**Bucket tilt cylinder for a skid steer loader (replacement)**

**Who needs it, and why**
- Owners and repair shops of an older loader, whose tilt cylinders are worn out.
- It is a double-acting hydraulic cylinder. It pushes to dump the bucket and pulls to roll it back.
- It must go onto the loader's own pins and hoses.
- Volume: 500 a year.

**Fit on the loader**
- Pin centres: 677 mm fully closed, 1,045 mm fully open.
- Base pin: 30 mm, between ears 102 mm apart.
- Bucket pin: 35 mm, between ears 53 mm apart. The bucket end must turn, so that the fitter can line it up with its pin.
- Both hoses arrive at the rod end. Their ports face the base pin and are SAE J514 37° flare, 7/8-14 UNF male.
- From 25 mm in front of the base pin onwards, the body must stay inside a 110 mm circle. Oil connections may stand out on one side only: up to 140 mm from the axis along the base pin's direction, and 90 mm across it.
- Both pins are greased through M8 x 1 nipples, which the workshop fits.

**Performance**
- Working pressure 200 bar; proof pressure 300 bar without leaks or lasting set.
- At 200 bar: push at least 95 kN, pull at least 75 kN.
- No oil passage narrower than 10 mm, to keep the bucket's speed.
- Operators drive it into both ends of its travel at full pressure.
- Mass: 25 kg at most, dry, so that one person can lift it.

**Environment and service**
- Outdoors, in mud and grit; mineral oil from -20 to 80 °C.
- Bore and rod in quarter-inch sizes, because the workshops stock rod and piston seals in those.

---

**Bore, rod and the length I have**

At 200 bar, 95 kN of push needs 4,750 mm² of piston. A 3 in bore has 4,560 mm² and gives 91 kN, so the bore is 3¼ in, 82.55 mm: 5,352 mm² × 20 MPa = 107 kN.

The rod must not buckle at 1,045 mm between pins. If I treat that whole length as bare rod, Euler gives 95 kN for 1¼ in, below the push, and 196 kN for 1½ in. A 1¾ in rod leaves only 76 kN of pull, with nothing to spare for friction. I take 1½ in, 38.1 mm: (5,352 − 1,140) mm² × 20 MPa = 84 kN of pull.

The stroke is 1,045 − 677 = 368 mm. That leaves 309 mm for everything else along the axis: lug, piston, end stops, head and eye. This length is tight, and it shapes several choices below.

**Body, and oil to the far end**

A tie-rod body is easy to open, but four M12 rods laid against a 98 mm tube reach 122 mm across, outside the 110 mm circle. So the base is welded on and the head screws into the tube's mouth.

Both hoses arrive at the rod end, yet one must feed the base. A 10 mm passage drilled along the barrel wall, with 5 mm of steel on each side, needs a 20 mm wall. That tube alone would weigh about 30 kg. An outside line of 5/8 in tube does the job. It runs 74 mm from the cylinder's axis and 60° round from the other port, so the two hose ports sit side by side, 64 mm apart.

The barrel is cold-drawn S355-class tube, turned from 100 to 98 mm outside. Hoop stress at the bore is 20 × (49² + 41.3²)/(49² − 41.3²) = 118 MPa. The head's thread is M86 x 2, larger than the bore, so the seals pass under its crests. At the outer stop the thread's relief carries 107 kN on 1,666 mm², or 64 MPa before the notch is counted. I therefore keep the relief shallow and round its corners to 1.2 mm.

A 95 mm tube would hold the pressure, but its relief would see 88 MPa, which brings the last thread root near its fatigue limit. Its base weld's root would crack after some 100,000 hits at the outer stop, and a crack in either place can burst the cylinder. More than 98 mm doesn't fit: with a 1 mm crown the base weld is then 100 mm across, as wide as the lug between the ears.

If the head were held by its tightening torque alone and worked loose, 200 bar could throw it out. An M6 set screw in the barrel's wall therefore reaches nearly 3 mm into the head with its dog point. It stands 12 mm from the mouth, where the thread has little load left to carry, and the workshop undoes it with a hex key. If the head comes to rest elsewhere after a reseal, it is drilled afresh.

**Stops, and a seal that must miss the ports**

If the piston itself stopped on the head, its seal would come to rest 28 to 32 mm from the head's nose. The rod-side port lies 24 to 36 mm from it, so the seal would sit in the hole. A 73 mm spacer ahead of the piston prevents this and keeps the two guides apart when the rod is out. It is 55 mm outside, which leaves 13.8 mm all round for oil. At the closed end the rod's tip meets the base, with the piston still 16 mm short of the base port.

**Clamping the piston**

The piston is ductile iron GJS-600-3, held by a lock nut on a 1-12 UNF stud. Pressure tries to shift it with (5,352 − 573) mm² × 20 MPa = 96 kN. Tightening to 750 N m gives some 115 to 145 kN of preload, so the joint stays shut at working pressure.

The rod's shoulder offers only 463 mm² of seat. Preload and push together could reach 241 kN, or 520 MPa, and the iron yields at about 370. So the spacer is a cup of 42CrMo4 whose 8 mm floor lies between shoulder and piston and spreads the load.

At the piston's other face, the nut alone would press the iron to an estimated 340 MPa, close to yield. A hardened washer, 4 mm thick, lies between them. It spreads the preload and the nut's share of the pull, some 160 kN, over about 670 mm², or 240 MPa.

The piston carries a filled PTFE ring over an O-ring. Another O-ring seals it to a 27 mm land on the rod, and the 25.4 mm thread passes under that ring without touching it.

**Rod and eye, 18 mm from the head**

Closed, the eye stands 18.5 mm from the head's flange, and its weld ends 3.5 mm from the wiper. An induction-hardened bar would be welded in its hard case there. I take plain chromed C45 bar of 690 MPa yield, which dents more easily; if grit marks it in the tests, the rod needs a hard case that stops short of the weld.

The rod's end is pointed down to a 6 mm locating pip, so the weld fills 1,083 mm²: 84 kN gives 78 MPa. Push and pull together swing it by 177 MPa, and its fatigue life must still be worked out before release. C45 needs preheating and slow cooling.

The eye is 25CrMo4, quenched and tempered, 75 mm in diameter and 52 mm wide, with a pressed-in hardened bushing. In S355 its grease hole would be only just inside the fatigue limit, and a broken eye lets the bucket drop. 25CrMo4 has a tensile strength of at least 700 MPa against 470, and it welds to the rod with the preheating that C45 needs anyway. Bearing pressure is 107 kN/(35 × 44 mm) = 69 MPa. A dust seal in each face stands 1 mm proud and runs on the loader's ear. The rod turns freely in the head until it is pinned, which lines up the eye.

**Making 500 a year**

Five hundred is too few for forging dies, so most pieces come from bar or tube.
- **Barrel:** turned, threaded, tapped for the head's set screw and milled with flat port seats. The ports are welded on before honing, because their welds pull the bore inwards. The base is welded on after it, so the hone runs through an open tube.
- **Base end:** turned and milled from one slug. Its pilot backs the ring weld.
- **Head, piston, spacer:** turned, with the fits that must run true cut in one chucking.
- **Rod:** bought ground and chromed, then turned at both ends.
- **Eye and bushing:** turned. The eye's seat is bored after welding; the bushing is case hardened and ground.
- **Hose elbows:** cut from 26 mm square bar, with sockets brazed to the tubes.
- **Stem and line:** seamless tube, sawn or bent.
- **Clamp halves:** laser-cut 4 mm strip, bent. They tie the two upright tubes together under the hoses.
- **Tube collars:** turned, and brazed to the two tubes below the clamp. Held between them and the hose elbows, the clamp can't slip if someone lifts the cylinder by its line.

I buy the forged base elbow, its tube nut and cutting ring, all seals, the lock nut and its hardened washer, the head's set screw, the clamp's screw, washer and nut, and the port caps.

**Order of assembly**

Braze the collars and hose elbows to stem and line. Weld the base elbow and stem to the barrel, hone and flush it, then weld on the base end. Weld the eye to the rod and press in the bushing and dust seals. Slide on the sealed head, the spacer, the sealed piston and the washer, and tighten the nut. Push this set into the barrel and screw the head home to 400 N m. Drill the head through a bush in the barrel's tapped hole, and fit the set screw. Fit the line and clamp, proof test, then cap the ports.

**Check against the brief**

- **Pin centres:** met, 677 and 1,045 mm, with a solid stop at each end.
- **Pins and ears:** met. The bores give about 0.15 to 0.2 mm of play; the lug is 100 mm long in 102, the eye 52 in 53. The eye turns to line up.
- **Hose ports:** met, two 7/8-14 flare noses facing the base.
- **Room:** met. In front of the lug, the body is 100 mm across at its widest, of 110 allowed, at the flange and the base weld. Ports reach 125 of 140 mm with their caps on, and pipes 79 of 90 mm sideways.
- **Grease:** met, a tapped M8 x 1 hole at each pin.
- **Push and pull:** met, 107 and 84 kN before friction, against 95 and 75.
- **Passages:** met, 11 mm at the narrowest against 10, in the elbows' cross drillings.
- **Mass:** met, 23.6 of 25 kg.
- **Quarter-inch sizes:** met, 3¼ and 1½ in.
- **Proof at 300 bar:** to be tested. The plain wall sees 177 MPa, but the edges of the port holes see about 2.5 times that, some 440 MPa, near the tube's yield; whether they keep a set must be worked out first. The load on the piston's joint rises to 143 kN, above its lowest preload of 115 kN, so that joint could open. It would neither leak nor stay stretched: the O-ring on the land still seals, and at the highest preload the stud's thread carries some 168 kN on 428 mm², or 390 MPa, against a yield of 690. The iron under the nut's washer sees some 250 MPa, below its yield.
- **Mud, grit and -20 to 80 °C:** to be tested. The base pin runs in plain steel without dust seals, so it depends on regular greasing. If the test wears it, the lug needs a hardened bushing and seals.
- **Full-pressure stops:** to be tested for life. The base weld carries 107 kN on 2,067 mm², or 52 MPa, where a 95 mm tube would give 66 MPa. Life goes with about the cube of that, so I estimate some 200,000 hits at the outer stop before the weld's root cracks. The last thread root in the barrel sees about three quarters of its fatigue limit. A crack in either place can burst the cylinder. At the closed end, 84 kN on the rod's tip, 394 mm², gives 214 MPa, below the base's yield.

One more weak spot stays open: iron runs on steel with no wear rings. If bore or rod gets scored in the life test, piston and head need grooves for such rings.

I hold back the release until the life test has shown how long the base weld lasts, and the buyer, whom I must still ask, has said how many hits it must stand. If it falls short, it needs a root without a notch.

design.py (build123d, millimetres) builds the pieces and their assembly, and ends with product, the parts list, where each made piece names the folder of its shop programs. Its other words: bodies: what moves as one, the first standing still; joins: how the copies of a body hold; joints: a tree, each at 0 in the pose drawn; holds_by: the pair that keeps a setting, or hand, or load; stops: copies that meet at the end of a range; order: each copy with the way it comes from, and how far; show: about six seconds of the product at work; stands: false if it is held, hung or bolted down; mounted: what a wall, door or bench holds; comes_out: pulls right out; part_of: the larger machine; yearly: how many are made in a year; spec: the ratings, loads, sizes and flows of such a product; turn: leaves its place by turning; tolerances: datums, sizes and fits that matter, by piece.

FILE: design.py
"""Welded double-acting bucket tilt cylinder, retracted. The rod extends toward -x."""
from math import cos, pi, radians, sin, tan

from build123d import *


# Outlines of round pieces are (x, diameter); grooves are (x, width, diameter at the mouth, diameter at the floor).
BORE, ROD, STROKE = 82.55, 38.1, 368
BAR = 200  # working pressure: 107 kN push, 84 kN pull
BASE_PIN, EYE_PIN = 30, 35  # the loader's pivot pins
PLAY, PIN_PLAY = 0.1, 0.15
GREASE, GREASE_PITCH, GREASE_SINK = 8, 1, 9.5  # for DIN 71412 nipples, M8 x 1

# Oil lines: 5/8 in tube, SAE J514 size 10, 7/8-14 UNF
TUBE, BEND_R = 15.875, 30
TUBE_WALL = 2
UNF, UNF_PITCH = 22.225, 25.4 / 14
PASSAGE, CROSS_PASSAGE, SOCKET = 12.3, 11, 16
LINE_R, LINE_ANGLE = 74, 60
LINE_Y, LINE_Z = LINE_R * sin(radians(LINE_ANGLE)), LINE_R * cos(radians(LINE_ANGLE))
STEM_X, BASE_PORT_X, HOSE_Z = -507, -24, 110
PORT_SEAT = 47

# Base end: x = 0 is the back of the lug
BARREL_D, BARREL_L = 98, 588  # with its crown, the base weld is as wide as the lug
LUG_W, LUG_H, PIN_X, PIN_CHAMFER, GREASE_ANGLE = 50, 100, 21, 1, -60
PIN_BORE = BASE_PIN + PIN_PLAY
PIN_GROOVE_D, PIN_GROOVE_W = 32, 5  # leads the grease round the pin
CAP_T, LUG_FILLET, RIM_BLEND = 3, 3, 8.5
VEE_W, VEE_D, ROOT_GAP = 3, 83.5, 2  # weld groove; the root run melts the step that sets the gap, with the pilot as backing
PILOT_END, BARREL_END = -14, -VEE_W - ROOT_GAP
PILOT = [(PILOT_END, BORE - 3), (PILOT_END + 1.5, BORE - PLAY), (BARREL_END, BORE - PLAY), (BARREL_END, VEE_D), (-VEE_W, VEE_D), (0, BARREL_D)]
AXIS_Z, MOUTH_X = LUG_H / 2, BARREL_END - BARREL_L

# Barrel and head: x = 0 is the barrel's mouth
THREAD, THREAD_PITCH, THREAD_FROM, THREAD_TO, MOUTH_D = 86, 2, 6, 32, 87
MOUTH = [(0, 88), (1.5, MOUTH_D), (THREAD_FROM - 0.5, MOUTH_D), (THREAD_FROM, THREAD), (THREAD_TO, THREAD)]
RELIEF_D, RELIEF_TO, RELIEF_R = 86.5, 35, 1.2  # the thread's relief carries the head's load, so it is shallow and rounded
RUN_OUT, LEAD_IN = radians(30), radians(20)  # its slopes toward the thread, and toward the bore for the seals
RELIEF = [(THREAD_TO + (RELIEF_D - THREAD) / 2 / tan(RUN_OUT), RELIEF_D), (RELIEF_TO, RELIEF_D),
          (RELIEF_TO + (RELIEF_D - BORE) / 2 / tan(LEAD_IN), BORE)]
BARREL_NOSE = [(0, BARREL_D - 1), (0.5, BARREL_D)]
BARREL_BEVEL = [(BARREL_L - VEE_W, BARREL_D), (BARREL_L, VEE_D)]
FLANGE_D, FLANGE_T = 100, 7
HEAD_L, HEAD_THREAD_TO, HEAD_BORE = 56, 28, ROD + PLAY
HEAD_OUT = [(-FLANGE_T, FLANGE_D - 2), (1 - FLANGE_T, FLANGE_D), (-0.5, FLANGE_D), (0, FLANGE_D - 1), (0, THREAD),
            (HEAD_THREAD_TO - 2, THREAD), (HEAD_THREAD_TO, BORE - PLAY), (HEAD_L - 2, BORE - PLAY), (HEAD_L, BORE - 1.5)]
HEAD_IN = [(-FLANGE_T, HEAD_BORE), (HEAD_L - 1, HEAD_BORE), (HEAD_L, HEAD_BORE + 2)]
FLANGE_GROOVE = (0, 4, THREAD, 83)
NOSE_GROOVE = (44, 5, BORE, 78.5)  # its O-ring passes under the crests of the barrel's thread
LIP_GROOVE = (-FLANGE_T, 2, ROD, 43.5)
WIPER_GROOVE = (2 - FLANGE_T, 5, ROD, 46.1)
CUP_GROOVE = (10, 7, ROD, 47.6)
SPANNER_D, SPANNER_DEPTH, SPANNER_PCD, SPANNER_HOLES = 8, 9, 66, 4

# Lock screw: stands in the barrel's wall, near the mouth, with its dog point in the head
LOCK, LOCK_PITCH, LOCK_L, LOCK_SOCKET = 6, 1, 8, 3
DOG, DOG_L, DOG_HOLE = 4, 3, 4.2
LOCK_X, LOCK_TIP = 12, 40.2

# Rod's stud and spacer: x = 0 is the rod's shoulder. The thread, 1-12 UNF, passes under the O-ring of the land.
STUD, STUD_PITCH, STUD_L, STUD_PLAIN = 25.4, 25.4 / 12, 90, 52
LAND, LAND_L, LAND_BORE = 27, 44, 27.05
NUT_H, NUT_AF, NUT_COLLAR = 25, 38.1, 4
NUT_WASHER_D, NUT_WASHER_BORE, NUT_WASHER_T = 50.8, 28.6, 4  # hardened, spreads the nut's load over the iron
SHOULDER_X = PILOT_END - STUD_L
SPACER_D, SPACER_BORE, SPACER_FLOOR = 55, 40, 8  # its floor is clamped on the shoulder and spreads that load over the piston
SPACER_END = MOUTH_X + HEAD_L + STROKE - SHOULDER_X
SPACER_OUT = [(SPACER_END, SPACER_D - 1), (SPACER_END + 0.5, SPACER_D), (SPACER_FLOOR - 0.5, SPACER_D), (SPACER_FLOOR, SPACER_D - 1)]
SPACER_IN = [(SPACER_END, SPACER_BORE + 2), (SPACER_END + 1, SPACER_BORE), (0, SPACER_BORE), (0, LAND_BORE + 1), (0.5, LAND_BORE),
             (SPACER_FLOOR - 0.5, LAND_BORE), (SPACER_FLOOR, LAND_BORE + 1)]

# Piston: x = 0 is its face on the spacer
PISTON_L, NUT_SEAT_BORE, NUT_SEAT_L = 50, 26, 7
PISTON_OUT = [(0, BORE - 1.5), (2, BORE - PLAY), (PISTON_L - 2, BORE - PLAY), (PISTON_L, BORE - 1.5)]
PISTON_IN = [(0, LAND_BORE + 1), (0.5, LAND_BORE), (PISTON_L - NUT_SEAT_L - 1, LAND_BORE), (PISTON_L - NUT_SEAT_L, NUT_SEAT_BORE),
             (PISTON_L - 0.3, NUT_SEAT_BORE), (PISTON_L, NUT_SEAT_BORE + 0.6)]
SEAL_GROOVE = (28, 4.2, BORE, BORE - 11)  # ISO 7425-1 section
OIL_GROOVES = [(6 + 4 * k, 1.5, BORE, BORE - 1.5) for k in range(4)]
STUD_GROOVE = (12, 3.4, LAND, LAND + 4)

# Rod eye and bushing: x runs along the pin
EYE_X, EYE_D, EYE_W, EYE_CHAMFER, EYE_BAND, EYE_ROLL = -656, 75, 52, 3.5, 3, -18
EYE_BORE, DUST_D = 44, 62
EYE_GREASE_ANGLE = -45  # from the crown, where the pull bends the ring least
DUST_DEPTH, DUST_CASE, DUST_W = 5, 3.5, 6
PIP, PIP_L, ROD_POINT = 6, 3, 14  # the rod is pointed down to a locating pip, so that the weld fills its section
EYE_FACE, EYE_SEAT = EYE_W / 2, EYE_D / 2 - PIP_L
EYE_OUT = [(EYE_FACE - EYE_CHAMFER - EYE_BAND, EYE_D), (EYE_FACE - EYE_CHAMFER, EYE_D - 1), (EYE_FACE, EYE_D - 1 - 2 * EYE_CHAMFER)]
EYE_IN = [(EYE_FACE - DUST_DEPTH - 0.5, EYE_BORE), (EYE_FACE - DUST_DEPTH, EYE_BORE + 1), (EYE_FACE - DUST_DEPTH, DUST_D),
          (EYE_FACE - 0.5, DUST_D), (EYE_FACE, DUST_D + 1)]
BUSH_D, BUSH_BORE = EYE_BORE + 0.09, EYE_PIN + PIN_PLAY + 0.05  # the press fit closes the bore by 0.03 to 0.06
BUSH_OUT = [(EYE_FACE - 1.5, BUSH_D), (EYE_FACE, BUSH_D - 1)]
BUSH_IN = [(EYE_FACE - 1, BUSH_BORE), (EYE_FACE, BUSH_BORE + 2)]
BUSH_POCKET = (-3, 6, BUSH_BORE - 0.5, BUSH_BORE + 1.5)  # holds grease
BUSH_CHANNEL, BUSH_HOLE = (-2, 4, BUSH_D, BUSH_D - 1.5), 3
ROD_END = EYE_X + EYE_SEAT - SHOULDER_X
ROD_TOE = ROD_END + PIP_L + ROD_POINT
ROD_WELD_END = [(ROD_END, PIP - 1), (ROD_END + 0.5, PIP - PLAY), (ROD_END + PIP_L, PIP - PLAY),
                (ROD_TOE, ROD - 0.5), (ROD_TOE + 1.5, ROD)]  # the chrome is turned off at the weld's toe
ROD_STUD_END = [(-1.8, ROD), (0, ROD - 1), (0, LAND), (LAND_L, LAND), (LAND_L + 2.5, STUD), (STUD_L - 1.5, STUD), (STUD_L, STUD - 3)]

# Hose elbow: square bar with turned corners, and an SAE J514 37 degree flare nose
CUBE, CUBE_L, CUBE_END_D, CUBE_CORNER = 26, 27, 28, 4.5
SOCKET_DEPTH, CUBE_PAST = 6, 6
CUBE_FACE, CUBE_DIAGONAL = CUBE_L / 2, 37
FLARE_TIP, FLARE_THREAD_END, FLARE_D, FLARE_TIP_D = CUBE_FACE + 22, CUBE_FACE + 16.5, 19.5, 13.7
CUBE_BACK = [(-CUBE_FACE, CUBE_END_D), (CUBE_CORNER - CUBE_FACE, CUBE_DIAGONAL)]
FLARE_NOSE = [(CUBE_FACE - CUBE_CORNER, CUBE_DIAGONAL), (CUBE_FACE, CUBE_END_D), (CUBE_FACE, UNF), (FLARE_THREAD_END - 1.5, UNF),
              (FLARE_THREAD_END, FLARE_D), (FLARE_TIP - (FLARE_D - FLARE_TIP_D) / 2 / tan(radians(37)), FLARE_D), (FLARE_TIP, FLARE_TIP_D)]
FLARE_NECK = (CUBE_FACE, 4, UNF, FLARE_D)
PORT_CAP_D, PORT_CAP_L, PORT_CAP_GAP = 29, 32, 3
SOCKET_Z = HOSE_Z - CUBE / 2 + SOCKET_DEPTH

# Base elbow, a forged fitting: weld foot toward -z, SAE J514 flareless 24 degree seat toward -x
ELBOW_W, ELBOW_CHAMFER, ELBOW_ARM, ELBOW_TIP, ELBOW_HEEL, ELBOW_CROOK = 19, 4.5, 15, -35, 8, 1.5
FOOT_SEAT, FOOT_D, FOOT_L, ELBOW_LEG = 18, 17.8, 8, LINE_R - PORT_SEAT
PORTS = [(STEM_X, 0, SOCKET), (BASE_PORT_X, LINE_ANGLE, FOOT_SEAT)]
SEAT_D, SEAT_L, TUBE_STOP, ELBOW_PAST = 18.5, 5.9, ELBOW_TIP + 9, 2
ELBOW_NOSE = [(ELBOW_TIP, UNF - 2.4), (ELBOW_TIP + 1.2, UNF), (-ELBOW_ARM, UNF)]
ELBOW_NECK = (-ELBOW_ARM - 4, 4, UNF, ELBOW_W - 0.5)
ELBOW_SEAT = [(ELBOW_TIP, SEAT_D), (ELBOW_TIP + SEAT_L, SOCKET), (TUBE_STOP, SOCKET)]
TUBE_NUT_AF, TUBE_NUT_L, TUBE_NUT_BACK = 25.4, 24, -12
FERRULE_D, FERRULE_BACK, TUBE_NUT_BORE, TUBE_NUT_FLOOR = 19.2, -8, 16.2, -6
LINE_RISE, LINE_RUN = SOCKET_Z - LINE_Z, BASE_PORT_X + TUBE_STOP - STEM_X

# Twin clamp: each half has a saddle for each tube; x = 0 is the plane of the two tubes
CLAMP_T, CLAMP_W, CLAMP_PLAY = 4, 24, 0.5
CLAMP_Z = HOSE_Z - CUBE / 2 - CLAMP_PLAY - CLAMP_W / 2  # close under the hose elbows
COLLAR_D, COLLAR_L = 24, 4  # brazed to each tube, to keep the clamp there
COLLAR_Z = CLAMP_Z - CLAMP_W / 2 - CLAMP_PLAY - COLLAR_L
CLAMP_GAP = 1  # at first touch; tightening sets the strips to the tubes until the flats meet
CLAMP_RAMP, CLAMP_WRAP, CLAMP_TAIL, CLAMP_BEND_R = 30, 70, 6.5, 4
RAMP = radians(CLAMP_RAMP)
CLAMP_SLOPE = (TUBE / 2 * cos(RAMP) - CLAMP_GAP / 2 - (CLAMP_BEND_R + CLAMP_T) * (1 - cos(RAMP))) / sin(RAMP)
CLAMP_FLAT = LINE_Y / 2 - (TUBE / 2 + CLAMP_BEND_R + CLAMP_T) * sin(RAMP) - CLAMP_SLOPE * cos(RAMP)
SCREW, SCREW_L, SCREW_AF, SCREW_HOLE = 8, 25, 13, 8.4
WASHER_D, WASHER_T = 24, 2

# Seals, as bore and cord; weld beads
O_RINGS = {"Flange": (83, 2.5), "Head": (78, 2.5), "Piston": (71, 3.5), "Rod": (26.5, 2.5)}
SEAL_W, SEAL_T, BACKUP_W = 4, 2.6, 1.5
BEAD, BEAD_CROWN = 5, 1


def section(outside, inside=None, grooves=()):
    """Half section of a round piece; both outlines run toward +x."""
    inside = inside or [(outside[0][0], 0), (outside[-1][0], 0)]
    with BuildSketch() as half:
        Polygon(*[(x, d / 2) for x, d in inside + outside[::-1]], align=None)
        for x, width, mouth, floor in grooves:
            with Locations((x + width / 2, (mouth + floor) / 4)):
                Rectangle(width, abs(mouth - floor) / 2, mode=Mode.SUBTRACT)
    return half.face()


def both_ends(outline):
    return [(-x, d) for x, d in outline[::-1]] + outline


def plain(d, start, end):
    return [(start, d), (end, d)]


def drilled(d, start, end):
    """Half section of a hole drilled toward +x, with its 118 degree point."""
    with BuildSketch() as half:
        Polygon((start, 0), (end + 0.3 * d, 0), (end, d / 2), (start, d / 2), align=None)
    return half.face()


def make_barrel():
    with BuildPart() as barrel:
        revolve(section(BARREL_NOSE + BARREL_BEVEL, MOUTH + RELIEF + [(BARREL_L, BORE)]), Axis.X)
        fillet([e for e in barrel.edges().filter_by(GeomType.CIRCLE) if abs(2 * e.radius - RELIEF_D) < 0.01], RELIEF_R)
        for x, angle, seat in PORTS:
            port = Plane(Rot(-angle, 0, 0) * Pos(x - MOUTH_X, 0, PORT_SEAT))
            for d, depth in ((seat, 10), (PASSAGE, -10)):
                with BuildSketch(port):
                    Circle(d / 2)
                extrude(amount=depth, mode=Mode.SUBTRACT)
        with Locations((LOCK_X, 0, LOCK_TIP)):  # tapped for the lock screw
            Cylinder(LOCK / 2, BARREL_D / 2, align=(Align.CENTER, Align.CENTER, Align.MIN), mode=Mode.SUBTRACT)
    return barrel.part


def base_rim():
    """Cap and lug, seen along the cylinder."""
    with BuildSketch() as rim:
        Circle(BARREL_D / 2)
        Rectangle(LUG_W, LUG_H)
        fillet([v for v in rim.vertices() if 1 < abs(v.Y) < BARREL_D / 2], RIM_BLEND)
    return rim.face()


def make_base_end():
    with BuildPart() as base:
        with BuildSketch() as plan:
            Rectangle(CAP_T, BARREL_D + 2, align=(Align.MIN, Align.CENTER))
            Rectangle(PIN_X, LUG_W, align=(Align.MIN, Align.CENTER))
            fillet([v for v in plan.vertices().group_by(Axis.X)[1] if abs(v.Y) < BORE / 2], LUG_FILLET)
            with BuildLine():
                crown = CenterArc((PIN_X, 0), LUG_W / 2, -90, 180)
                Line(crown @ 1, crown @ 0)
            make_face()
        extrude(amount=LUG_H, both=True)
        extrude(Plane.YZ * base_rim(), PIN_X + LUG_W, mode=Mode.INTERSECT)
        revolve(section(PILOT), Axis.X)
        with Locations(*[Pos(PIN_X, 0, 0) * Rot(turn, 0, 0) * Pos(0, 0, LUG_H / 2) for turn in (0, 180)]):
            CounterSinkHole(PIN_BORE / 2, PIN_BORE / 2 + PIN_CHAMFER, LUG_H, 90)
        with Locations((PIN_X, 0)):
            Cylinder(PIN_GROOVE_D / 2, PIN_GROOVE_W, mode=Mode.SUBTRACT)
        with Locations(Pos(PIN_X, 0, 0) * Rot(0, 0, GREASE_ANGLE) * Plane.YZ.offset(LUG_W / 2).location):
            CounterSinkHole(GREASE / 2, GREASE_SINK / 2, LUG_W / 2, 90)
    return base.part


def make_head():
    with BuildPart() as head:
        revolve(section(HEAD_OUT, HEAD_IN, [FLANGE_GROOVE, NOSE_GROOVE, LIP_GROOVE, WIPER_GROOVE, CUP_GROOVE]), Axis.X)
        with BuildSketch(Plane.YZ.offset(-FLANGE_T)):  # for a pin spanner
            with PolarLocations(SPANNER_PCD / 2, SPANNER_HOLES):
                Circle(SPANNER_D / 2)
        extrude(amount=SPANNER_DEPTH, mode=Mode.SUBTRACT)
        with Locations((LOCK_X, 0, LOCK_TIP)):  # drilled with the head screwed home
            Cylinder(DOG_HOLE / 2, THREAD / 2, align=(Align.CENTER, Align.CENTER, Align.MIN), mode=Mode.SUBTRACT)
    return head.part


def make_rod():
    with BuildPart() as rod:
        revolve(section(ROD_WELD_END + ROD_STUD_END), Axis.X)
    return rod.part


def make_piston():
    with BuildPart() as piston:
        revolve(section(PISTON_OUT, PISTON_IN, [SEAL_GROOVE, STUD_GROOVE, *OIL_GROOVES]), Axis.X)
    return piston.part


def make_spacer():
    with BuildPart() as spacer:
        revolve(section(SPACER_OUT, SPACER_IN), Axis.X)
    return spacer.part


def make_rod_eye():
    with BuildPart() as eye:
        revolve(section(both_ends(EYE_OUT), both_ends(EYE_IN)), Axis.X)
        with BuildSketch(Plane.XY.offset(EYE_SEAT)):
            Circle(PIP / 2)
        extrude(amount=EYE_D, mode=Mode.SUBTRACT)
        with Locations(Rot(EYE_GREASE_ANGLE, 0, 0) * Plane.YX.offset(EYE_D / 2).location):  # grease hole
            CounterSinkHole(GREASE / 2, GREASE_SINK / 2, EYE_D / 2, 90)
    return eye.part


def make_eye_bushing():
    with BuildPart() as bushing:
        revolve(section(both_ends(BUSH_OUT), both_ends(BUSH_IN), [BUSH_POCKET, BUSH_CHANNEL]), Axis.X)
        with BuildSketch():
            Circle(BUSH_HOLE / 2)
        extrude(amount=-BUSH_D, mode=Mode.SUBTRACT)
    return bushing.part


def make_port_stem():
    with BuildPart() as stem:
        with BuildSketch():
            Circle(TUBE / 2)
            Circle(TUBE / 2 - TUBE_WALL, mode=Mode.SUBTRACT)
        extrude(amount=SOCKET_Z - PORT_SEAT)
    return stem.part


def make_transfer_line():
    with BuildPart() as line:
        with BuildLine(Plane.XZ):
            FilletPolyline((0, LINE_RISE), (0, 0), (LINE_RUN, 0), radius=BEND_R)
        with BuildSketch(Plane.XY.offset(LINE_RISE)):
            Circle(TUBE / 2)
            Circle(TUBE / 2 - TUBE_WALL, mode=Mode.SUBTRACT)
        sweep()
    return line.part


def make_hose_elbow():
    with BuildPart() as elbow:
        revolve(section(CUBE_BACK + FLARE_NOSE, grooves=[FLARE_NECK]), Axis.X)
        Box(4 * CUBE_L, CUBE, CUBE, mode=Mode.INTERSECT)
        revolve(Rot(0, 0, 180) * drilled(PASSAGE, -FLARE_TIP, CUBE_PAST), Axis.X, mode=Mode.SUBTRACT)
        with Locations(Plane.YX.offset(CUBE / 2)):
            CounterBoreHole(CROSS_PASSAGE / 2, SOCKET / 2, SOCKET_DEPTH, CUBE / 2)
    return elbow.part


def make_clamp_half():
    middle = (CLAMP_GAP + CLAMP_T) / 2
    with BuildPart() as clamp:
        with BuildLine():
            flat = Line((middle, -CLAMP_FLAT), (middle, CLAMP_FLAT))
            for end, way in ((0, -1), (1, 1)):
                knee = JernArc(flat @ end, (0, way), CLAMP_BEND_R + CLAMP_T / 2, -way * CLAMP_RAMP)
                slope = Line(knee @ 1, knee @ 1 + (knee % 1) * CLAMP_SLOPE)
                saddle = JernArc(slope @ 1, slope % 1, (TUBE + CLAMP_T) / 2, way * CLAMP_WRAP)
                tail = Line(saddle @ 1, saddle @ 1 + (saddle % 1) * CLAMP_TAIL)
        with BuildSketch(Plane(tail @ 1, x_dir=(0, 0, 1), z_dir=tail % 1)):
            Rectangle(CLAMP_W, CLAMP_T)
        sweep()
        with Locations(Plane.YZ):
            Hole(SCREW_HOLE / 2)
    return clamp.part


def make_tube_collar():
    with BuildPart() as collar:
        with BuildSketch():
            Circle(COLLAR_D / 2)
            Circle(SOCKET / 2, mode=Mode.SUBTRACT)
        extrude(amount=COLLAR_L)
    return collar.part


# Bought parts
def make_ring(outside, inside=None):
    with BuildPart() as ring:
        revolve(section(outside, inside), Axis.X)
    return ring.part


def make_o_ring(name):
    bore, cord = O_RINGS[name]
    with BuildPart() as ring:
        Torus((bore + cord) / 2, cord / 2)
    return ring.part


def make_hexagon(across, height, bore=0, collar=0):
    with BuildPart() as nut:
        Cylinder(0.58 * across, height, align=(Align.CENTER, Align.CENTER, Align.MIN))
        chamfer(nut.edges().filter_by(GeomType.CIRCLE), 0.07 * across)
        with BuildSketch():
            RegularPolygon(across / 2, 6, major_radius=False)
        extrude(amount=height, mode=Mode.INTERSECT)
        if collar:
            Cylinder(0.45 * across, height + collar, align=(Align.CENTER, Align.CENTER, Align.MIN))
        if bore:
            Hole(bore / 2)
    return nut.part

def make_clamp_screw():
    with BuildPart() as screw:
        add(make_hexagon(SCREW_AF, 5.3))
        Cylinder(SCREW / 2, SCREW_L, align=(Align.CENTER, Align.CENTER, Align.MAX))
    return screw.part


def make_clamp_washer():
    return make_ring(plain(WASHER_D, 0, WASHER_T), plain(SCREW_HOLE, 0, WASHER_T))


def make_clamp_nut():
    return make_hexagon(SCREW_AF, 6.8, SCREW, collar=2.4)


def make_piston_washer():
    return make_ring(plain(NUT_WASHER_D, 0, NUT_WASHER_T), plain(NUT_WASHER_BORE, 0, NUT_WASHER_T))


def make_piston_nut():
    return make_hexagon(NUT_AF, NUT_H - NUT_COLLAR, STUD, NUT_COLLAR)


def make_lock_screw():
    """x = 0 is the tip of the dog point."""
    return make_ring(plain(DOG, 0, DOG_L) + plain(LOCK, DOG_L, LOCK_L), plain(0, 0, DOG_L + 2) + plain(LOCK_SOCKET, DOG_L + 2, LOCK_L))


def make_port_cap():
    floor = FLARE_TIP - CUBE_FACE - PORT_CAP_GAP  # seats on the flare nose
    return make_ring([(0, PORT_CAP_D - 2), (1, PORT_CAP_D), (PORT_CAP_L - 0.5, PORT_CAP_D), (PORT_CAP_L, PORT_CAP_D - 1)],
                     plain(UNF, 0, floor) + plain(0, floor, PORT_CAP_L))


def make_base_elbow():
    half = ELBOW_W / 2
    with BuildPart() as elbow:
        with BuildSketch(Plane.XZ) as side:
            Polygon((half, half), (-2 * ELBOW_W, half), (-2 * ELBOW_W, -half), (-half, -half), (-half, -ELBOW_LEG), (half, -ELBOW_LEG), align=None)
            fillet(side.vertices().sort_by_distance((half, half, 0))[0], ELBOW_HEEL)
            fillet(side.vertices().sort_by_distance((-half, -half, 0))[0], ELBOW_CROOK)
        extrude(amount=half, both=True)
        chamfer([e for e in elbow.faces().filter_by(Axis.Y).edges() if e.center().X > 1 - 2 * ELBOW_W and e.center().Z > 1 - ELBOW_LEG], ELBOW_CHAMFER)
        split(bisect_by=Plane.YZ.offset(-ELBOW_ARM))
        split(bisect_by=Plane.XY.offset(FOOT_L - ELBOW_LEG))
        with BuildSketch(Plane.XY.offset(-ELBOW_LEG)):
            Circle(FOOT_D / 2)
        extrude(amount=FOOT_L)
        revolve(section(ELBOW_NOSE, grooves=[ELBOW_NECK]), Axis.X)
        revolve(section(ELBOW_SEAT), Axis.X, mode=Mode.SUBTRACT)
        revolve(drilled(PASSAGE, ELBOW_TIP, ELBOW_PAST), Axis.X, mode=Mode.SUBTRACT)
        revolve(Rot(0, -90, 0) * drilled(CROSS_PASSAGE, -ELBOW_LEG, 0), Axis.Z, mode=Mode.SUBTRACT)
    return elbow.part


def make_tube_nut():
    """x = 0 is the tip of the base elbow, as for the ferrule."""
    with BuildPart() as nut:
        add(Pos(TUBE_NUT_BACK, 0, 0) * Rot(0, 90, 0) * make_hexagon(TUBE_NUT_AF, TUBE_NUT_L))
        inside = plain(TUBE_NUT_BORE, TUBE_NUT_BACK, FERRULE_BACK) + [(TUBE_NUT_FLOOR, FERRULE_D + 1)] + plain(UNF, TUBE_NUT_FLOOR, TUBE_NUT_L)
        revolve(section(inside), Axis.X, mode=Mode.SUBTRACT)
    return nut.part

def make_ferrule():  # the nut wedges it into the elbow's cone, where it seals metal on metal and bites the line
    outside = [(FERRULE_BACK, TUBE_NUT_BORE)] + plain(FERRULE_D, FERRULE_BACK + 1.5, -1) + plain(SEAT_D, -1, 0) + [(SEAT_L, SOCKET)]
    return make_ring(outside, plain(TUBE, FERRULE_BACK, SEAT_L))


def make_piston_seal():
    return make_ring(plain(BORE, -SEAL_W / 2, SEAL_W / 2), plain(BORE - 2 * SEAL_T, -SEAL_W / 2, SEAL_W / 2))


def make_back_up_ring():
    return make_ring(plain(BORE, 0, BACKUP_W), plain(NOSE_GROOVE[3], 0, BACKUP_W))


def make_rod_seal():  # lips toward the oil, drawn free
    d = CUP_GROOVE[3]
    return make_ring([(0, d), (2, d), (6.3, d + 0.8), (6.3, d - 3), (4, (d + ROD) / 2)], [(0, ROD), (2, ROD), (6.3, ROD - 0.8), (6.3, ROD + 3)])


def make_wiper():  # lip outward, drawn free
    _, width, _, d = WIPER_GROOVE
    return make_ring([(-3, ROD + 1), (0, ROD + 4.5), (0, d + 0.4), (width - 0.2, d + 0.4)], [(-3, ROD - 0.8), (1, ROD - 0.8), (width - 0.2, ROD + 2)])


def make_dust_seal():  # its lip runs on the loader's ear and lets spent grease out; drawn free
    return make_ring(plain(DUST_D + 0.2, 0, DUST_CASE) + [(DUST_CASE, DUST_D - 6), (DUST_W - 0.5, DUST_D - 2)],
                     plain(BUSH_D + 0.2, 0, DUST_CASE) + [(DUST_CASE, DUST_D - 9), (DUST_W, DUST_D - 3)])


# Weld metal
def make_base_weld():
    with BuildPart() as bead:
        with BuildSketch():
            with BuildLine():
                vee = Polyline((BARREL_END - VEE_W, BARREL_D / 2), *[(x, d / 2) for x, d in PILOT[-3:]])
                SagittaArc(vee @ 0, vee @ 1, BEAD_CROWN)
            make_face()
        revolve(axis=Axis.X)
    return bead.part


def make_fillet_weld(root, on, spread):
    """A bead round a stub along x that stands on a round piece along y; root and on are their outlines."""
    d = root[-1][1]
    with BuildPart() as bead:
        with BuildSketch():
            with BuildLine():
                stub = Polyline((root[0][0], d / 2 + spread), *[(x, across / 2) for x, across in root])
                SagittaArc(stub @ 0, stub @ 1, BEAD_CROWN)
            make_face()
        revolve(axis=Axis.X)
        revolve(Rot(0, 0, 90) * section(on), Axis.Y, mode=Mode.SUBTRACT)
    return bead.part


def make_port_weld(d):
    return make_fillet_weld(plain(d, PORT_SEAT - 1, BARREL_D / 2 + BEAD), plain(BARREL_D, -BARREL_D, BARREL_D), BEAD + 1)


def make_eye_weld():
    bevel = [(x - ROD_END + EYE_SEAT, d) for x, d in ROD_WELD_END[2:4]]
    return make_fillet_weld([(EYE_SEAT - BEAD, PIP - PLAY)] + bevel, both_ends(EYE_OUT), BEAD / 2)


if __name__ == "__main__":
    axis, along = Pos(0, 0, AXIS_Z), Rot(0, 90, 0)
    mouth, shoulder = axis * Pos(MOUTH_X, 0, 0), axis * Pos(SHOULDER_X, 0, 0)
    piston = shoulder * Pos(SPACER_FLOOR, 0, 0)
    rod_end = axis * Pos(EYE_X, 0, 0) * Rot(EYE_ROLL, 0, 0)
    eye = rod_end * Plane.YZ.location
    base_port, stem_port = axis * Pos(BASE_PORT_X, 0, 0) * Rot(-LINE_ANGLE, 0, 0), axis * Pos(STEM_X, 0, 0)
    hose_ports = [stem_port * Pos(0, y, HOSE_Z) for y in (0, LINE_Y)]
    clamp = stem_port * Pos(0, LINE_Y / 2, CLAMP_Z)
    clamp_face = CLAMP_GAP / 2 + CLAMP_T
    hose_elbow, clamp_half, dust_seal = make_hose_elbow(), make_clamp_half(), make_dust_seal()
    port_cap, tube_collar = make_port_cap(), make_tube_collar()
    middle = lambda groove: Pos(groove[0] + groove[1] / 2, 0, 0)
    assembly = Compound(children=[
        mouth * make_barrel(),  # Barrel-1
        axis * make_base_end(),  # Base end-1
        stem_port * Pos(0, 0, PORT_SEAT) * make_port_stem(),  # Port stem-1
        base_port * Pos(0, 0, LINE_R) * make_base_elbow(),  # Base elbow-1
        base_port * Pos(ELBOW_TIP, 0, LINE_R) * make_tube_nut(),  # Tube nut-1
        base_port * Pos(ELBOW_TIP, 0, LINE_R) * make_ferrule(),  # Ferrule-1
        stem_port * Pos(0, LINE_Y, LINE_Z) * make_transfer_line(),  # Transfer line-1
        *[port * hose_elbow for port in hose_ports],  # Hose elbow
        *[port * Pos(0, 0, COLLAR_Z - HOSE_Z) * tube_collar for port in hose_ports],  # Tube collar
        *[port * Pos(CUBE_FACE + PORT_CAP_GAP, 0, 0) * port_cap for port in hose_ports],  # Port cap
        *[clamp * Rot(0, 0, turn) * clamp_half for turn in (0, 180)],  # Clamp half
        clamp * Pos(clamp_face, 0, 0) * make_clamp_washer(),  # Clamp washer-1
        clamp * Pos(clamp_face + WASHER_T, 0, 0) * along * make_clamp_screw(),  # Clamp screw-1
        clamp * Pos(-clamp_face, 0, 0) * Rot(0, -90, 0) * make_clamp_nut(),  # Clamp nut-1
        mouth * make_head(),  # Head-1
        mouth * Pos(LOCK_X, 0, LOCK_TIP) * Rot(0, -90, 0) * make_lock_screw(),  # Lock screw-1
        mouth * middle(FLANGE_GROOVE) * along * make_o_ring("Flange"),  # Flange O-ring-1
        mouth * middle(NOSE_GROOVE) * Pos(BACKUP_W / 2, 0, 0) * along * make_o_ring("Head"),  # Head O-ring-1
        mouth * Pos(NOSE_GROOVE[0], 0, 0) * make_back_up_ring(),  # Back-up ring-1
        mouth * Pos(CUP_GROOVE[0], 0, 0) * make_rod_seal(),  # Rod seal-1
        mouth * Pos(WIPER_GROOVE[0], 0, 0) * make_wiper(),  # Wiper-1
        shoulder * make_rod(),  # Rod-1
        shoulder * make_spacer(),  # Spacer-1
        piston * make_piston(),  # Piston-1
        piston * middle(SEAL_GROOVE) * make_piston_seal(),  # Piston seal-1
        piston * middle(SEAL_GROOVE) * along * make_o_ring("Piston"),  # Piston O-ring-1
        piston * middle(STUD_GROOVE) * along * make_o_ring("Rod"),  # Rod O-ring-1
        piston * Pos(PISTON_L, 0, 0) * make_piston_washer(),  # Piston washer-1
        piston * Pos(PISTON_L + NUT_WASHER_T, 0, 0) * along * make_piston_nut(),  # Piston nut-1
        eye * make_rod_eye(),  # Rod eye-1
        eye * Rot(EYE_GREASE_ANGLE, 0, 0) * make_eye_bushing(),  # Eye bushing-1
        *[eye * Rot(0, 0, turn) * Pos(EYE_FACE - DUST_DEPTH, 0, 0) * dust_seal for turn in (0, 180)],  # Dust seal
        axis * make_base_weld(),  # Base weld-1
        stem_port * Plane.ZX.location * make_port_weld(TUBE),  # Stem weld-1
        base_port * Plane.ZX.location * make_port_weld(FOOT_D),  # Elbow weld-1
        rod_end * make_eye_weld(),  # Eye weld-1
    ])

PAINT, S355, IRON = "black paint", "structural steel S355", "ductile iron"  # tubes are E355 (barrel +SR), the iron is GJS-600-3
ROD_STEEL = "steel C45"  # cylinder rod as sold: drawn to 690 MPa yield, ground, 25 um of hard chrome, polished
SPACER_STEEL, BUSH_STEEL = "alloy steel 42CrMo4", "case-hardening steel 16MnCr5"
EYE_STEEL = "alloy steel 25CrMo4"  # quenched and tempered
OUT, IN, UP = [-1, 0, 0], [1, 0, 0], [0, 0, 1]
PIN_WAY = Vector(0, cos(radians(EYE_ROLL)), sin(radians(EYE_ROLL)))
PORT_WAY = [0, LINE_Y / LINE_R, LINE_Z / LINE_R]
CAP_OFF = 11 * 360
WELD = {"bought": "ER70S-6 MIG wire, as laid", "material": S355, "finish": PAINT}


def thread(male, d, pitch, start, end):
    return [{"male": male, "d": d, "pitch": pitch, "from": [start, 0, 0], "to": [end, 0, 0]}]


def welded(one, other, bead):
    return [[one, other, "weld"], [bead, one, "weld"], [bead, other, "weld"]]  # one seam, listed for each pair


def fit(x, d, size, ra=0.8):
    return {"at": [x, 0, d / 2], "size": size, "ra": ra}


def groove_fit(groove):
    x, width, mouth, floor = groove
    return fit(x + width / 2, floor, "h9" if floor < mouth else "H9")


def put(copy, way, travel):
    return {"put": [copy], "from": way, "travel": travel}


def laid(copy):
    return {"put": [copy], "in_place": "poured"}  # laid by the MIG torch


product = {
    "name": "Hydraulic bucket tilt cylinder",
    "yearly": 500,
    "pieces": {
        "Barrel": {"folder": "barrel", "material": S355, "finish": PAINT, "threads": thread(False, THREAD, THREAD_PITCH, THREAD_FROM, THREAD_TO)
                   + [{"male": False, "d": LOCK, "pitch": LOCK_PITCH, "from": [LOCK_X, 0, THREAD / 2], "to": [LOCK_X, 0, BARREL_D / 2]}]},
        "Base end": {"folder": "base_end", "material": S355, "finish": PAINT},
        "Port stem": {"folder": "port_stem", "material": S355, "finish": PAINT},
        "Transfer line": {"folder": "transfer_line", "material": S355, "finish": PAINT},
        "Hose elbow": {"folder": "hose_elbow", "material": S355, "finish": PAINT, "threads": thread(True, UNF, UNF_PITCH, sum(FLARE_NECK[:2]), FLARE_THREAD_END)},
        "Tube collar": {"folder": "tube_collar", "material": S355, "finish": PAINT},
        "Clamp half": {"folder": "clamp_half", "material": S355, "finish": PAINT},
        "Head": {"folder": "head", "material": IRON, "finish": PAINT, "threads": thread(True, THREAD, THREAD_PITCH, FLANGE_GROOVE[1], HEAD_THREAD_TO)},
        "Rod": {"folder": "rod", "material": ROD_STEEL, "finish": "chrome", "threads": thread(True, STUD, STUD_PITCH, STUD_PLAIN, STUD_L)},
        "Spacer": {"folder": "spacer", "material": SPACER_STEEL, "finish": "steel"},
        "Piston": {"folder": "piston", "material": IRON, "finish": "steel"},
        "Rod eye": {"folder": "rod_eye", "material": EYE_STEEL, "finish": PAINT},
        "Eye bushing": {"folder": "eye_bushing", "material": BUSH_STEEL, "finish": "blackened steel"},
        "Base elbow": {"bought": "forged weld elbow, SAE J514 flareless, 5/8 in", "material": S355, "finish": PAINT,
                       "threads": thread(True, UNF, UNF_PITCH, ELBOW_TIP, ELBOW_NECK[0])},
        "Tube nut": {"bought": "SAE J514 flareless tube nut, 5/8 in", "material": "steel", "finish": PAINT,
                     "threads": thread(False, UNF, UNF_PITCH, TUBE_NUT_FLOOR, TUBE_NUT_BACK + TUBE_NUT_L)},
        "Ferrule": {"bought": "SAE J514 flareless ferrule, 5/8 in", "material": "steel", "finish": "blackened steel"},
        "Port cap": {"bought": "threaded protective cap, 7/8-14 UNF", "material": "HDPE", "finish": "black plastic", "threads": thread(False, UNF, UNF_PITCH, 0, 18)},
        "Clamp screw": {"bought": f"ISO4017 M{SCREW}x{SCREW_L}", "finish": PAINT},
        "Clamp washer": {"bought": "large washer ISO 7093, 8.4 x 24 x 2", "material": "steel", "finish": PAINT},
        "Clamp nut": {"bought": f"ISO10511 M{SCREW}", "finish": PAINT},
        "Lock screw": {"bought": "dog-point set screw ISO 4028, M6 x 8", "material": "steel", "finish": PAINT,
                       "threads": thread(True, LOCK, LOCK_PITCH, DOG_L, LOCK_L)},
        "Piston washer": {"bought": "hardened washer ASTM F436, 1 in", "material": "steel", "finish": "blackened steel"},
        "Piston nut": {"bought": "all-metal lock nut 1-12 UNF, grade C", "material": "steel", "finish": "blackened steel",
                       "threads": [{"male": False, "d": STUD, "pitch": STUD_PITCH, "from": [0, 0, 0], "to": [0, 0, NUT_H]}]},
        **{f"{name} O-ring": {"bought": f"ORING {bore}x{cord}", "material": "rubber NBR", "finish": "black rubber"} for name, (bore, cord) in O_RINGS.items()},
        "Back-up ring": {"bought": "back-up ring 78.5 x 82.55 x 1.5, 90 Shore A", "material": "rubber NBR", "finish": "black rubber"},
        "Piston seal": {"bought": "filled PTFE piston seal ring 82.55 x 4", "material": "PTFE", "finish": "#9a7b4f plastic"},
        "Rod seal": {"bought": "polyurethane U-cup rod seal 38.1 x 47.6 x 6.3", "material": "TPU", "finish": "#2a62b8 plastic"},
        "Wiper": {"bought": "polyurethane rod wiper 38.1 x 46.1", "material": "TPU", "finish": "black rubber"},
        "Dust seal": {"bought": "rubber-cased pivot seal with a face lip, 44 x 62 x 6", "material": "rubber NBR", "finish": "black rubber"},
        "Base weld": WELD, "Stem weld": WELD, "Elbow weld": WELD, "Eye weld": WELD,
    },
    "bodies": {
        "barrel": ["Barrel-1"],
        "rod": ["Rod-1", "Rod eye-1", "Eye weld-1", "Eye bushing-1", "Dust seal-1", "Dust seal-2",
                "Spacer-1", "Piston-1", "Piston seal-1", "Piston O-ring-1", "Rod O-ring-1", "Piston washer-1", "Piston nut-1"],
        "retract cap": ["Port cap-1"],
        "extend cap": ["Port cap-2"],
    },
    "joins": [
        *welded("Base end-1", "Barrel-1", "Base weld-1"),  # MIG, all round
        *welded("Port stem-1", "Barrel-1", "Stem weld-1"),
        *welded("Base elbow-1", "Barrel-1", "Elbow weld-1"),
        *welded("Rod-1", "Rod eye-1", "Eye weld-1"),
        ["Hose elbow-1", "Port stem-1", "braze"], ["Hose elbow-2", "Transfer line-1", "braze"],  # copper, in the furnace
        ["Tube collar-1", "Port stem-1", "braze"], ["Tube collar-2", "Transfer line-1", "braze"],  # in the same run
        ["Ferrule-1", "Transfer line-1", "crimp"],  # bitten on by the tube nut; its cone seal in the elbow has no join
        *[[f"Clamp half-{k}", tube, "clamp"] for k in (1, 2) for tube in ("Port stem-1", "Transfer line-1")],
        *[[copy, "Rod eye-1", "press"] for copy in ("Eye bushing-1", "Dust seal-1", "Dust seal-2")],
    ],
    "joints": [
        {"name": "stroke", "type": "turn-slide", "on": "barrel", "moves": "rod", "at": [MOUTH_X, 0, AXIS_Z], "axis": OUT,
         "range": {"slide": [0, STROKE], "turn": [-180, 180]}, "holds_by": "load"},  # trapped oil holds the stroke; the rod turns freely until pinned
        *[{"name": cap, "type": "screw", "on": "barrel", "moves": cap, "at": [STEM_X, y, AXIS_Z + HOSE_Z], "axis": IN, "pitch": UNF_PITCH,
           "range": [0, CAP_OFF], "comes_out": True} for cap, y in (("retract cap", 0), ("extend cap", LINE_Y))],
    ],
    "stops": [
        {"joint": "stroke.slide", "at": 0, "between": ["Rod-1", "Base end-1"]},
        {"joint": "stroke.slide", "at": STROKE, "between": ["Spacer-1", "Head-1"]},
    ],
    "order": [
        {"group": "stem", "steps": [{"put": ["Port stem-1"]}, put("Tube collar-1", UP, 50), put("Hose elbow-1", UP, 20)]},
        {"group": "line", "steps": [{"put": ["Transfer line-1"]}, put("Tube collar-2", UP, 50), put("Hose elbow-2", UP, 20)]},
        {"group": "line with nut", "steps": [{"put": ["@line"]}, put("Tube nut-1", IN, 40), put("Ferrule-1", IN, 40)]},
        {"group": "head", "steps": [{"put": ["Head-1"]}, put("Rod seal-1", OUT, 40), put("Wiper-1", OUT, 20), put("Flange O-ring-1", IN, 70),
                                    put("Back-up ring-1", IN, 30), put("Head O-ring-1", IN, 30)]},
        {"group": "piston", "steps": [{"put": ["Piston-1"]}, put("Rod O-ring-1", OUT, 30), put("Piston O-ring-1", IN, 40),
                                      put("Piston seal-1", IN, 40)]},  # stretched over a cone and sized back
        {"group": "rod", "steps": [{"put": ["Rod-1"]}, put("Rod eye-1", OUT, 30), laid("Eye weld-1"),  # held square in a fixture
                                   put("Eye bushing-1", PIN_WAY, 70), put("Dust seal-1", PIN_WAY, 20), put("Dust seal-2", -PIN_WAY, 20),
                                   put("@head", IN, 620), put("Spacer-1", IN, 180), put("@piston", IN, 100),
                                   put("Piston washer-1", IN, 50), put("Piston nut-1", IN, 50)]},  # 750 N m: 115 to 145 kN of preload against 96 kN on the piston
        {"put": ["Barrel-1"]},
        put("Base elbow-1", PORT_WAY, 30), laid("Elbow weld-1"),  # a fixture aims elbow and stem along the barrel
        put("@stem", UP, 30), laid("Stem weld-1"),  # then the open tube is honed and flushed
        put("Base end-1", IN, 30), laid("Base weld-1"),
        put("@rod", OUT, 620),  # piston first, then the head is screwed home with a pin spanner to 400 N m
        put("Lock screw-1", UP, 20),  # after the head is drilled through the barrel's tapped hole
        put("@line with nut", OUT, 40),  # the line is seated, then the nut is run up
        put("Clamp half-1", IN, 30), put("Clamp half-2", OUT, 30),
        put("Clamp washer-1", IN, 30), put("Clamp screw-1", IN, 40), put("Clamp nut-1", OUT, 30),
        {"put": ["Port cap-1", "Port cap-2"], "from": IN, "travel": 30},
    ],
    "show": [{"move": {"retract cap": CAP_OFF, "extend cap": CAP_OFF}, "seconds": 0.8},
             {"move": {"stroke.slide": STROKE}, "seconds": 2.8}, {"move": {"stroke.slide": 0}, "seconds": 2.2},
             {"move": {"retract cap": 0, "extend cap": 0}, "seconds": 0.6}],

    "tolerances": {
        "Barrel": {"features": [{"at": [BARREL_L / 2, 0, 0], "d": BORE, "size": "H8", "ra": 0.4}, fit(THREAD_FROM / 2, MOUTH_D, "H9")]},
        "Rod": {"features": [fit(ROD_END / 2, ROD, "h8", 0.2), fit(LAND_L / 2, LAND, "h8")]},
        "Spacer": {"features": [fit(SPACER_FLOOR / 2, LAND_BORE, "H8", 1.6)]},
        "Piston": {"general": "ISO 2768-fH",
                   "features": [fit(PISTON_L / 2, BORE - PLAY, "h8"), fit(PISTON_L / 2, LAND_BORE, "H8"), *map(groove_fit, (SEAL_GROOVE, STUD_GROOVE))]},
        "Head": {"general": "ISO 2768-fH",
                 "features": [fit(HEAD_L / 2, HEAD_BORE, "H8"), fit(NOSE_GROOVE[0] - 5, BORE - PLAY, "h8"),
                              *map(groove_fit, (FLANGE_GROOVE, NOSE_GROOVE, CUP_GROOVE, WIPER_GROOVE))]},
        "Base end": {"features": [{"at": [PIN_X, 0, LUG_H / 4], "d": PIN_BORE, "size": "H9"}, fit(BARREL_END - 3, BORE - PLAY, "h9", 1.6)]},
        "Rod eye": {"features": [{"at": [EYE_W / 4, 0, 0], "d": EYE_BORE, "size": "H7"}]},
        "Eye bushing": {"features": [{"at": [EYE_W / 3, 0, 0], "d": BUSH_BORE, "size": "H7"}, {"at": [EYE_W / 4, 0, BUSH_D / 2], "size": "h6"}]},
    },
    "spec": {
        "grams": 23600, "use": "vehicle, outdoor", "celsius": [-20, 80],
        "mates": [["Hose elbow-1", "7/8-14"], ["Hose elbow-2", "7/8-14"]],
        "loads": [{"in": "Barrel-1", "bar": BAR}, {"in": "Transfer line-1", "bar": BAR}, {"in": "Port stem-1", "bar": BAR},
                  {"joint": "stroke.slide", "newtons": round(BAR / 10 * pi / 4 * BORE ** 2)}],
        # Each flow ends in its chamber, and returns by the same port on the other stroke
        "flows": [{"of": "hydraulic oil", "bar": BAR, "bore": 10, "in": [STEM_X + CUBE_FACE, y, AXIS_Z + HOSE_Z], "out": [x, 0, AXIS_Z + 0.4 * BORE]}
                  for x, y in ((BASE_PORT_X, LINE_Y), (STEM_X, 0))],
    },
    "stands": False, "mounted": ["Base end-1"], "part_of": "skid steer loader",  # base end and rod eye both swing on the loader's pins
}
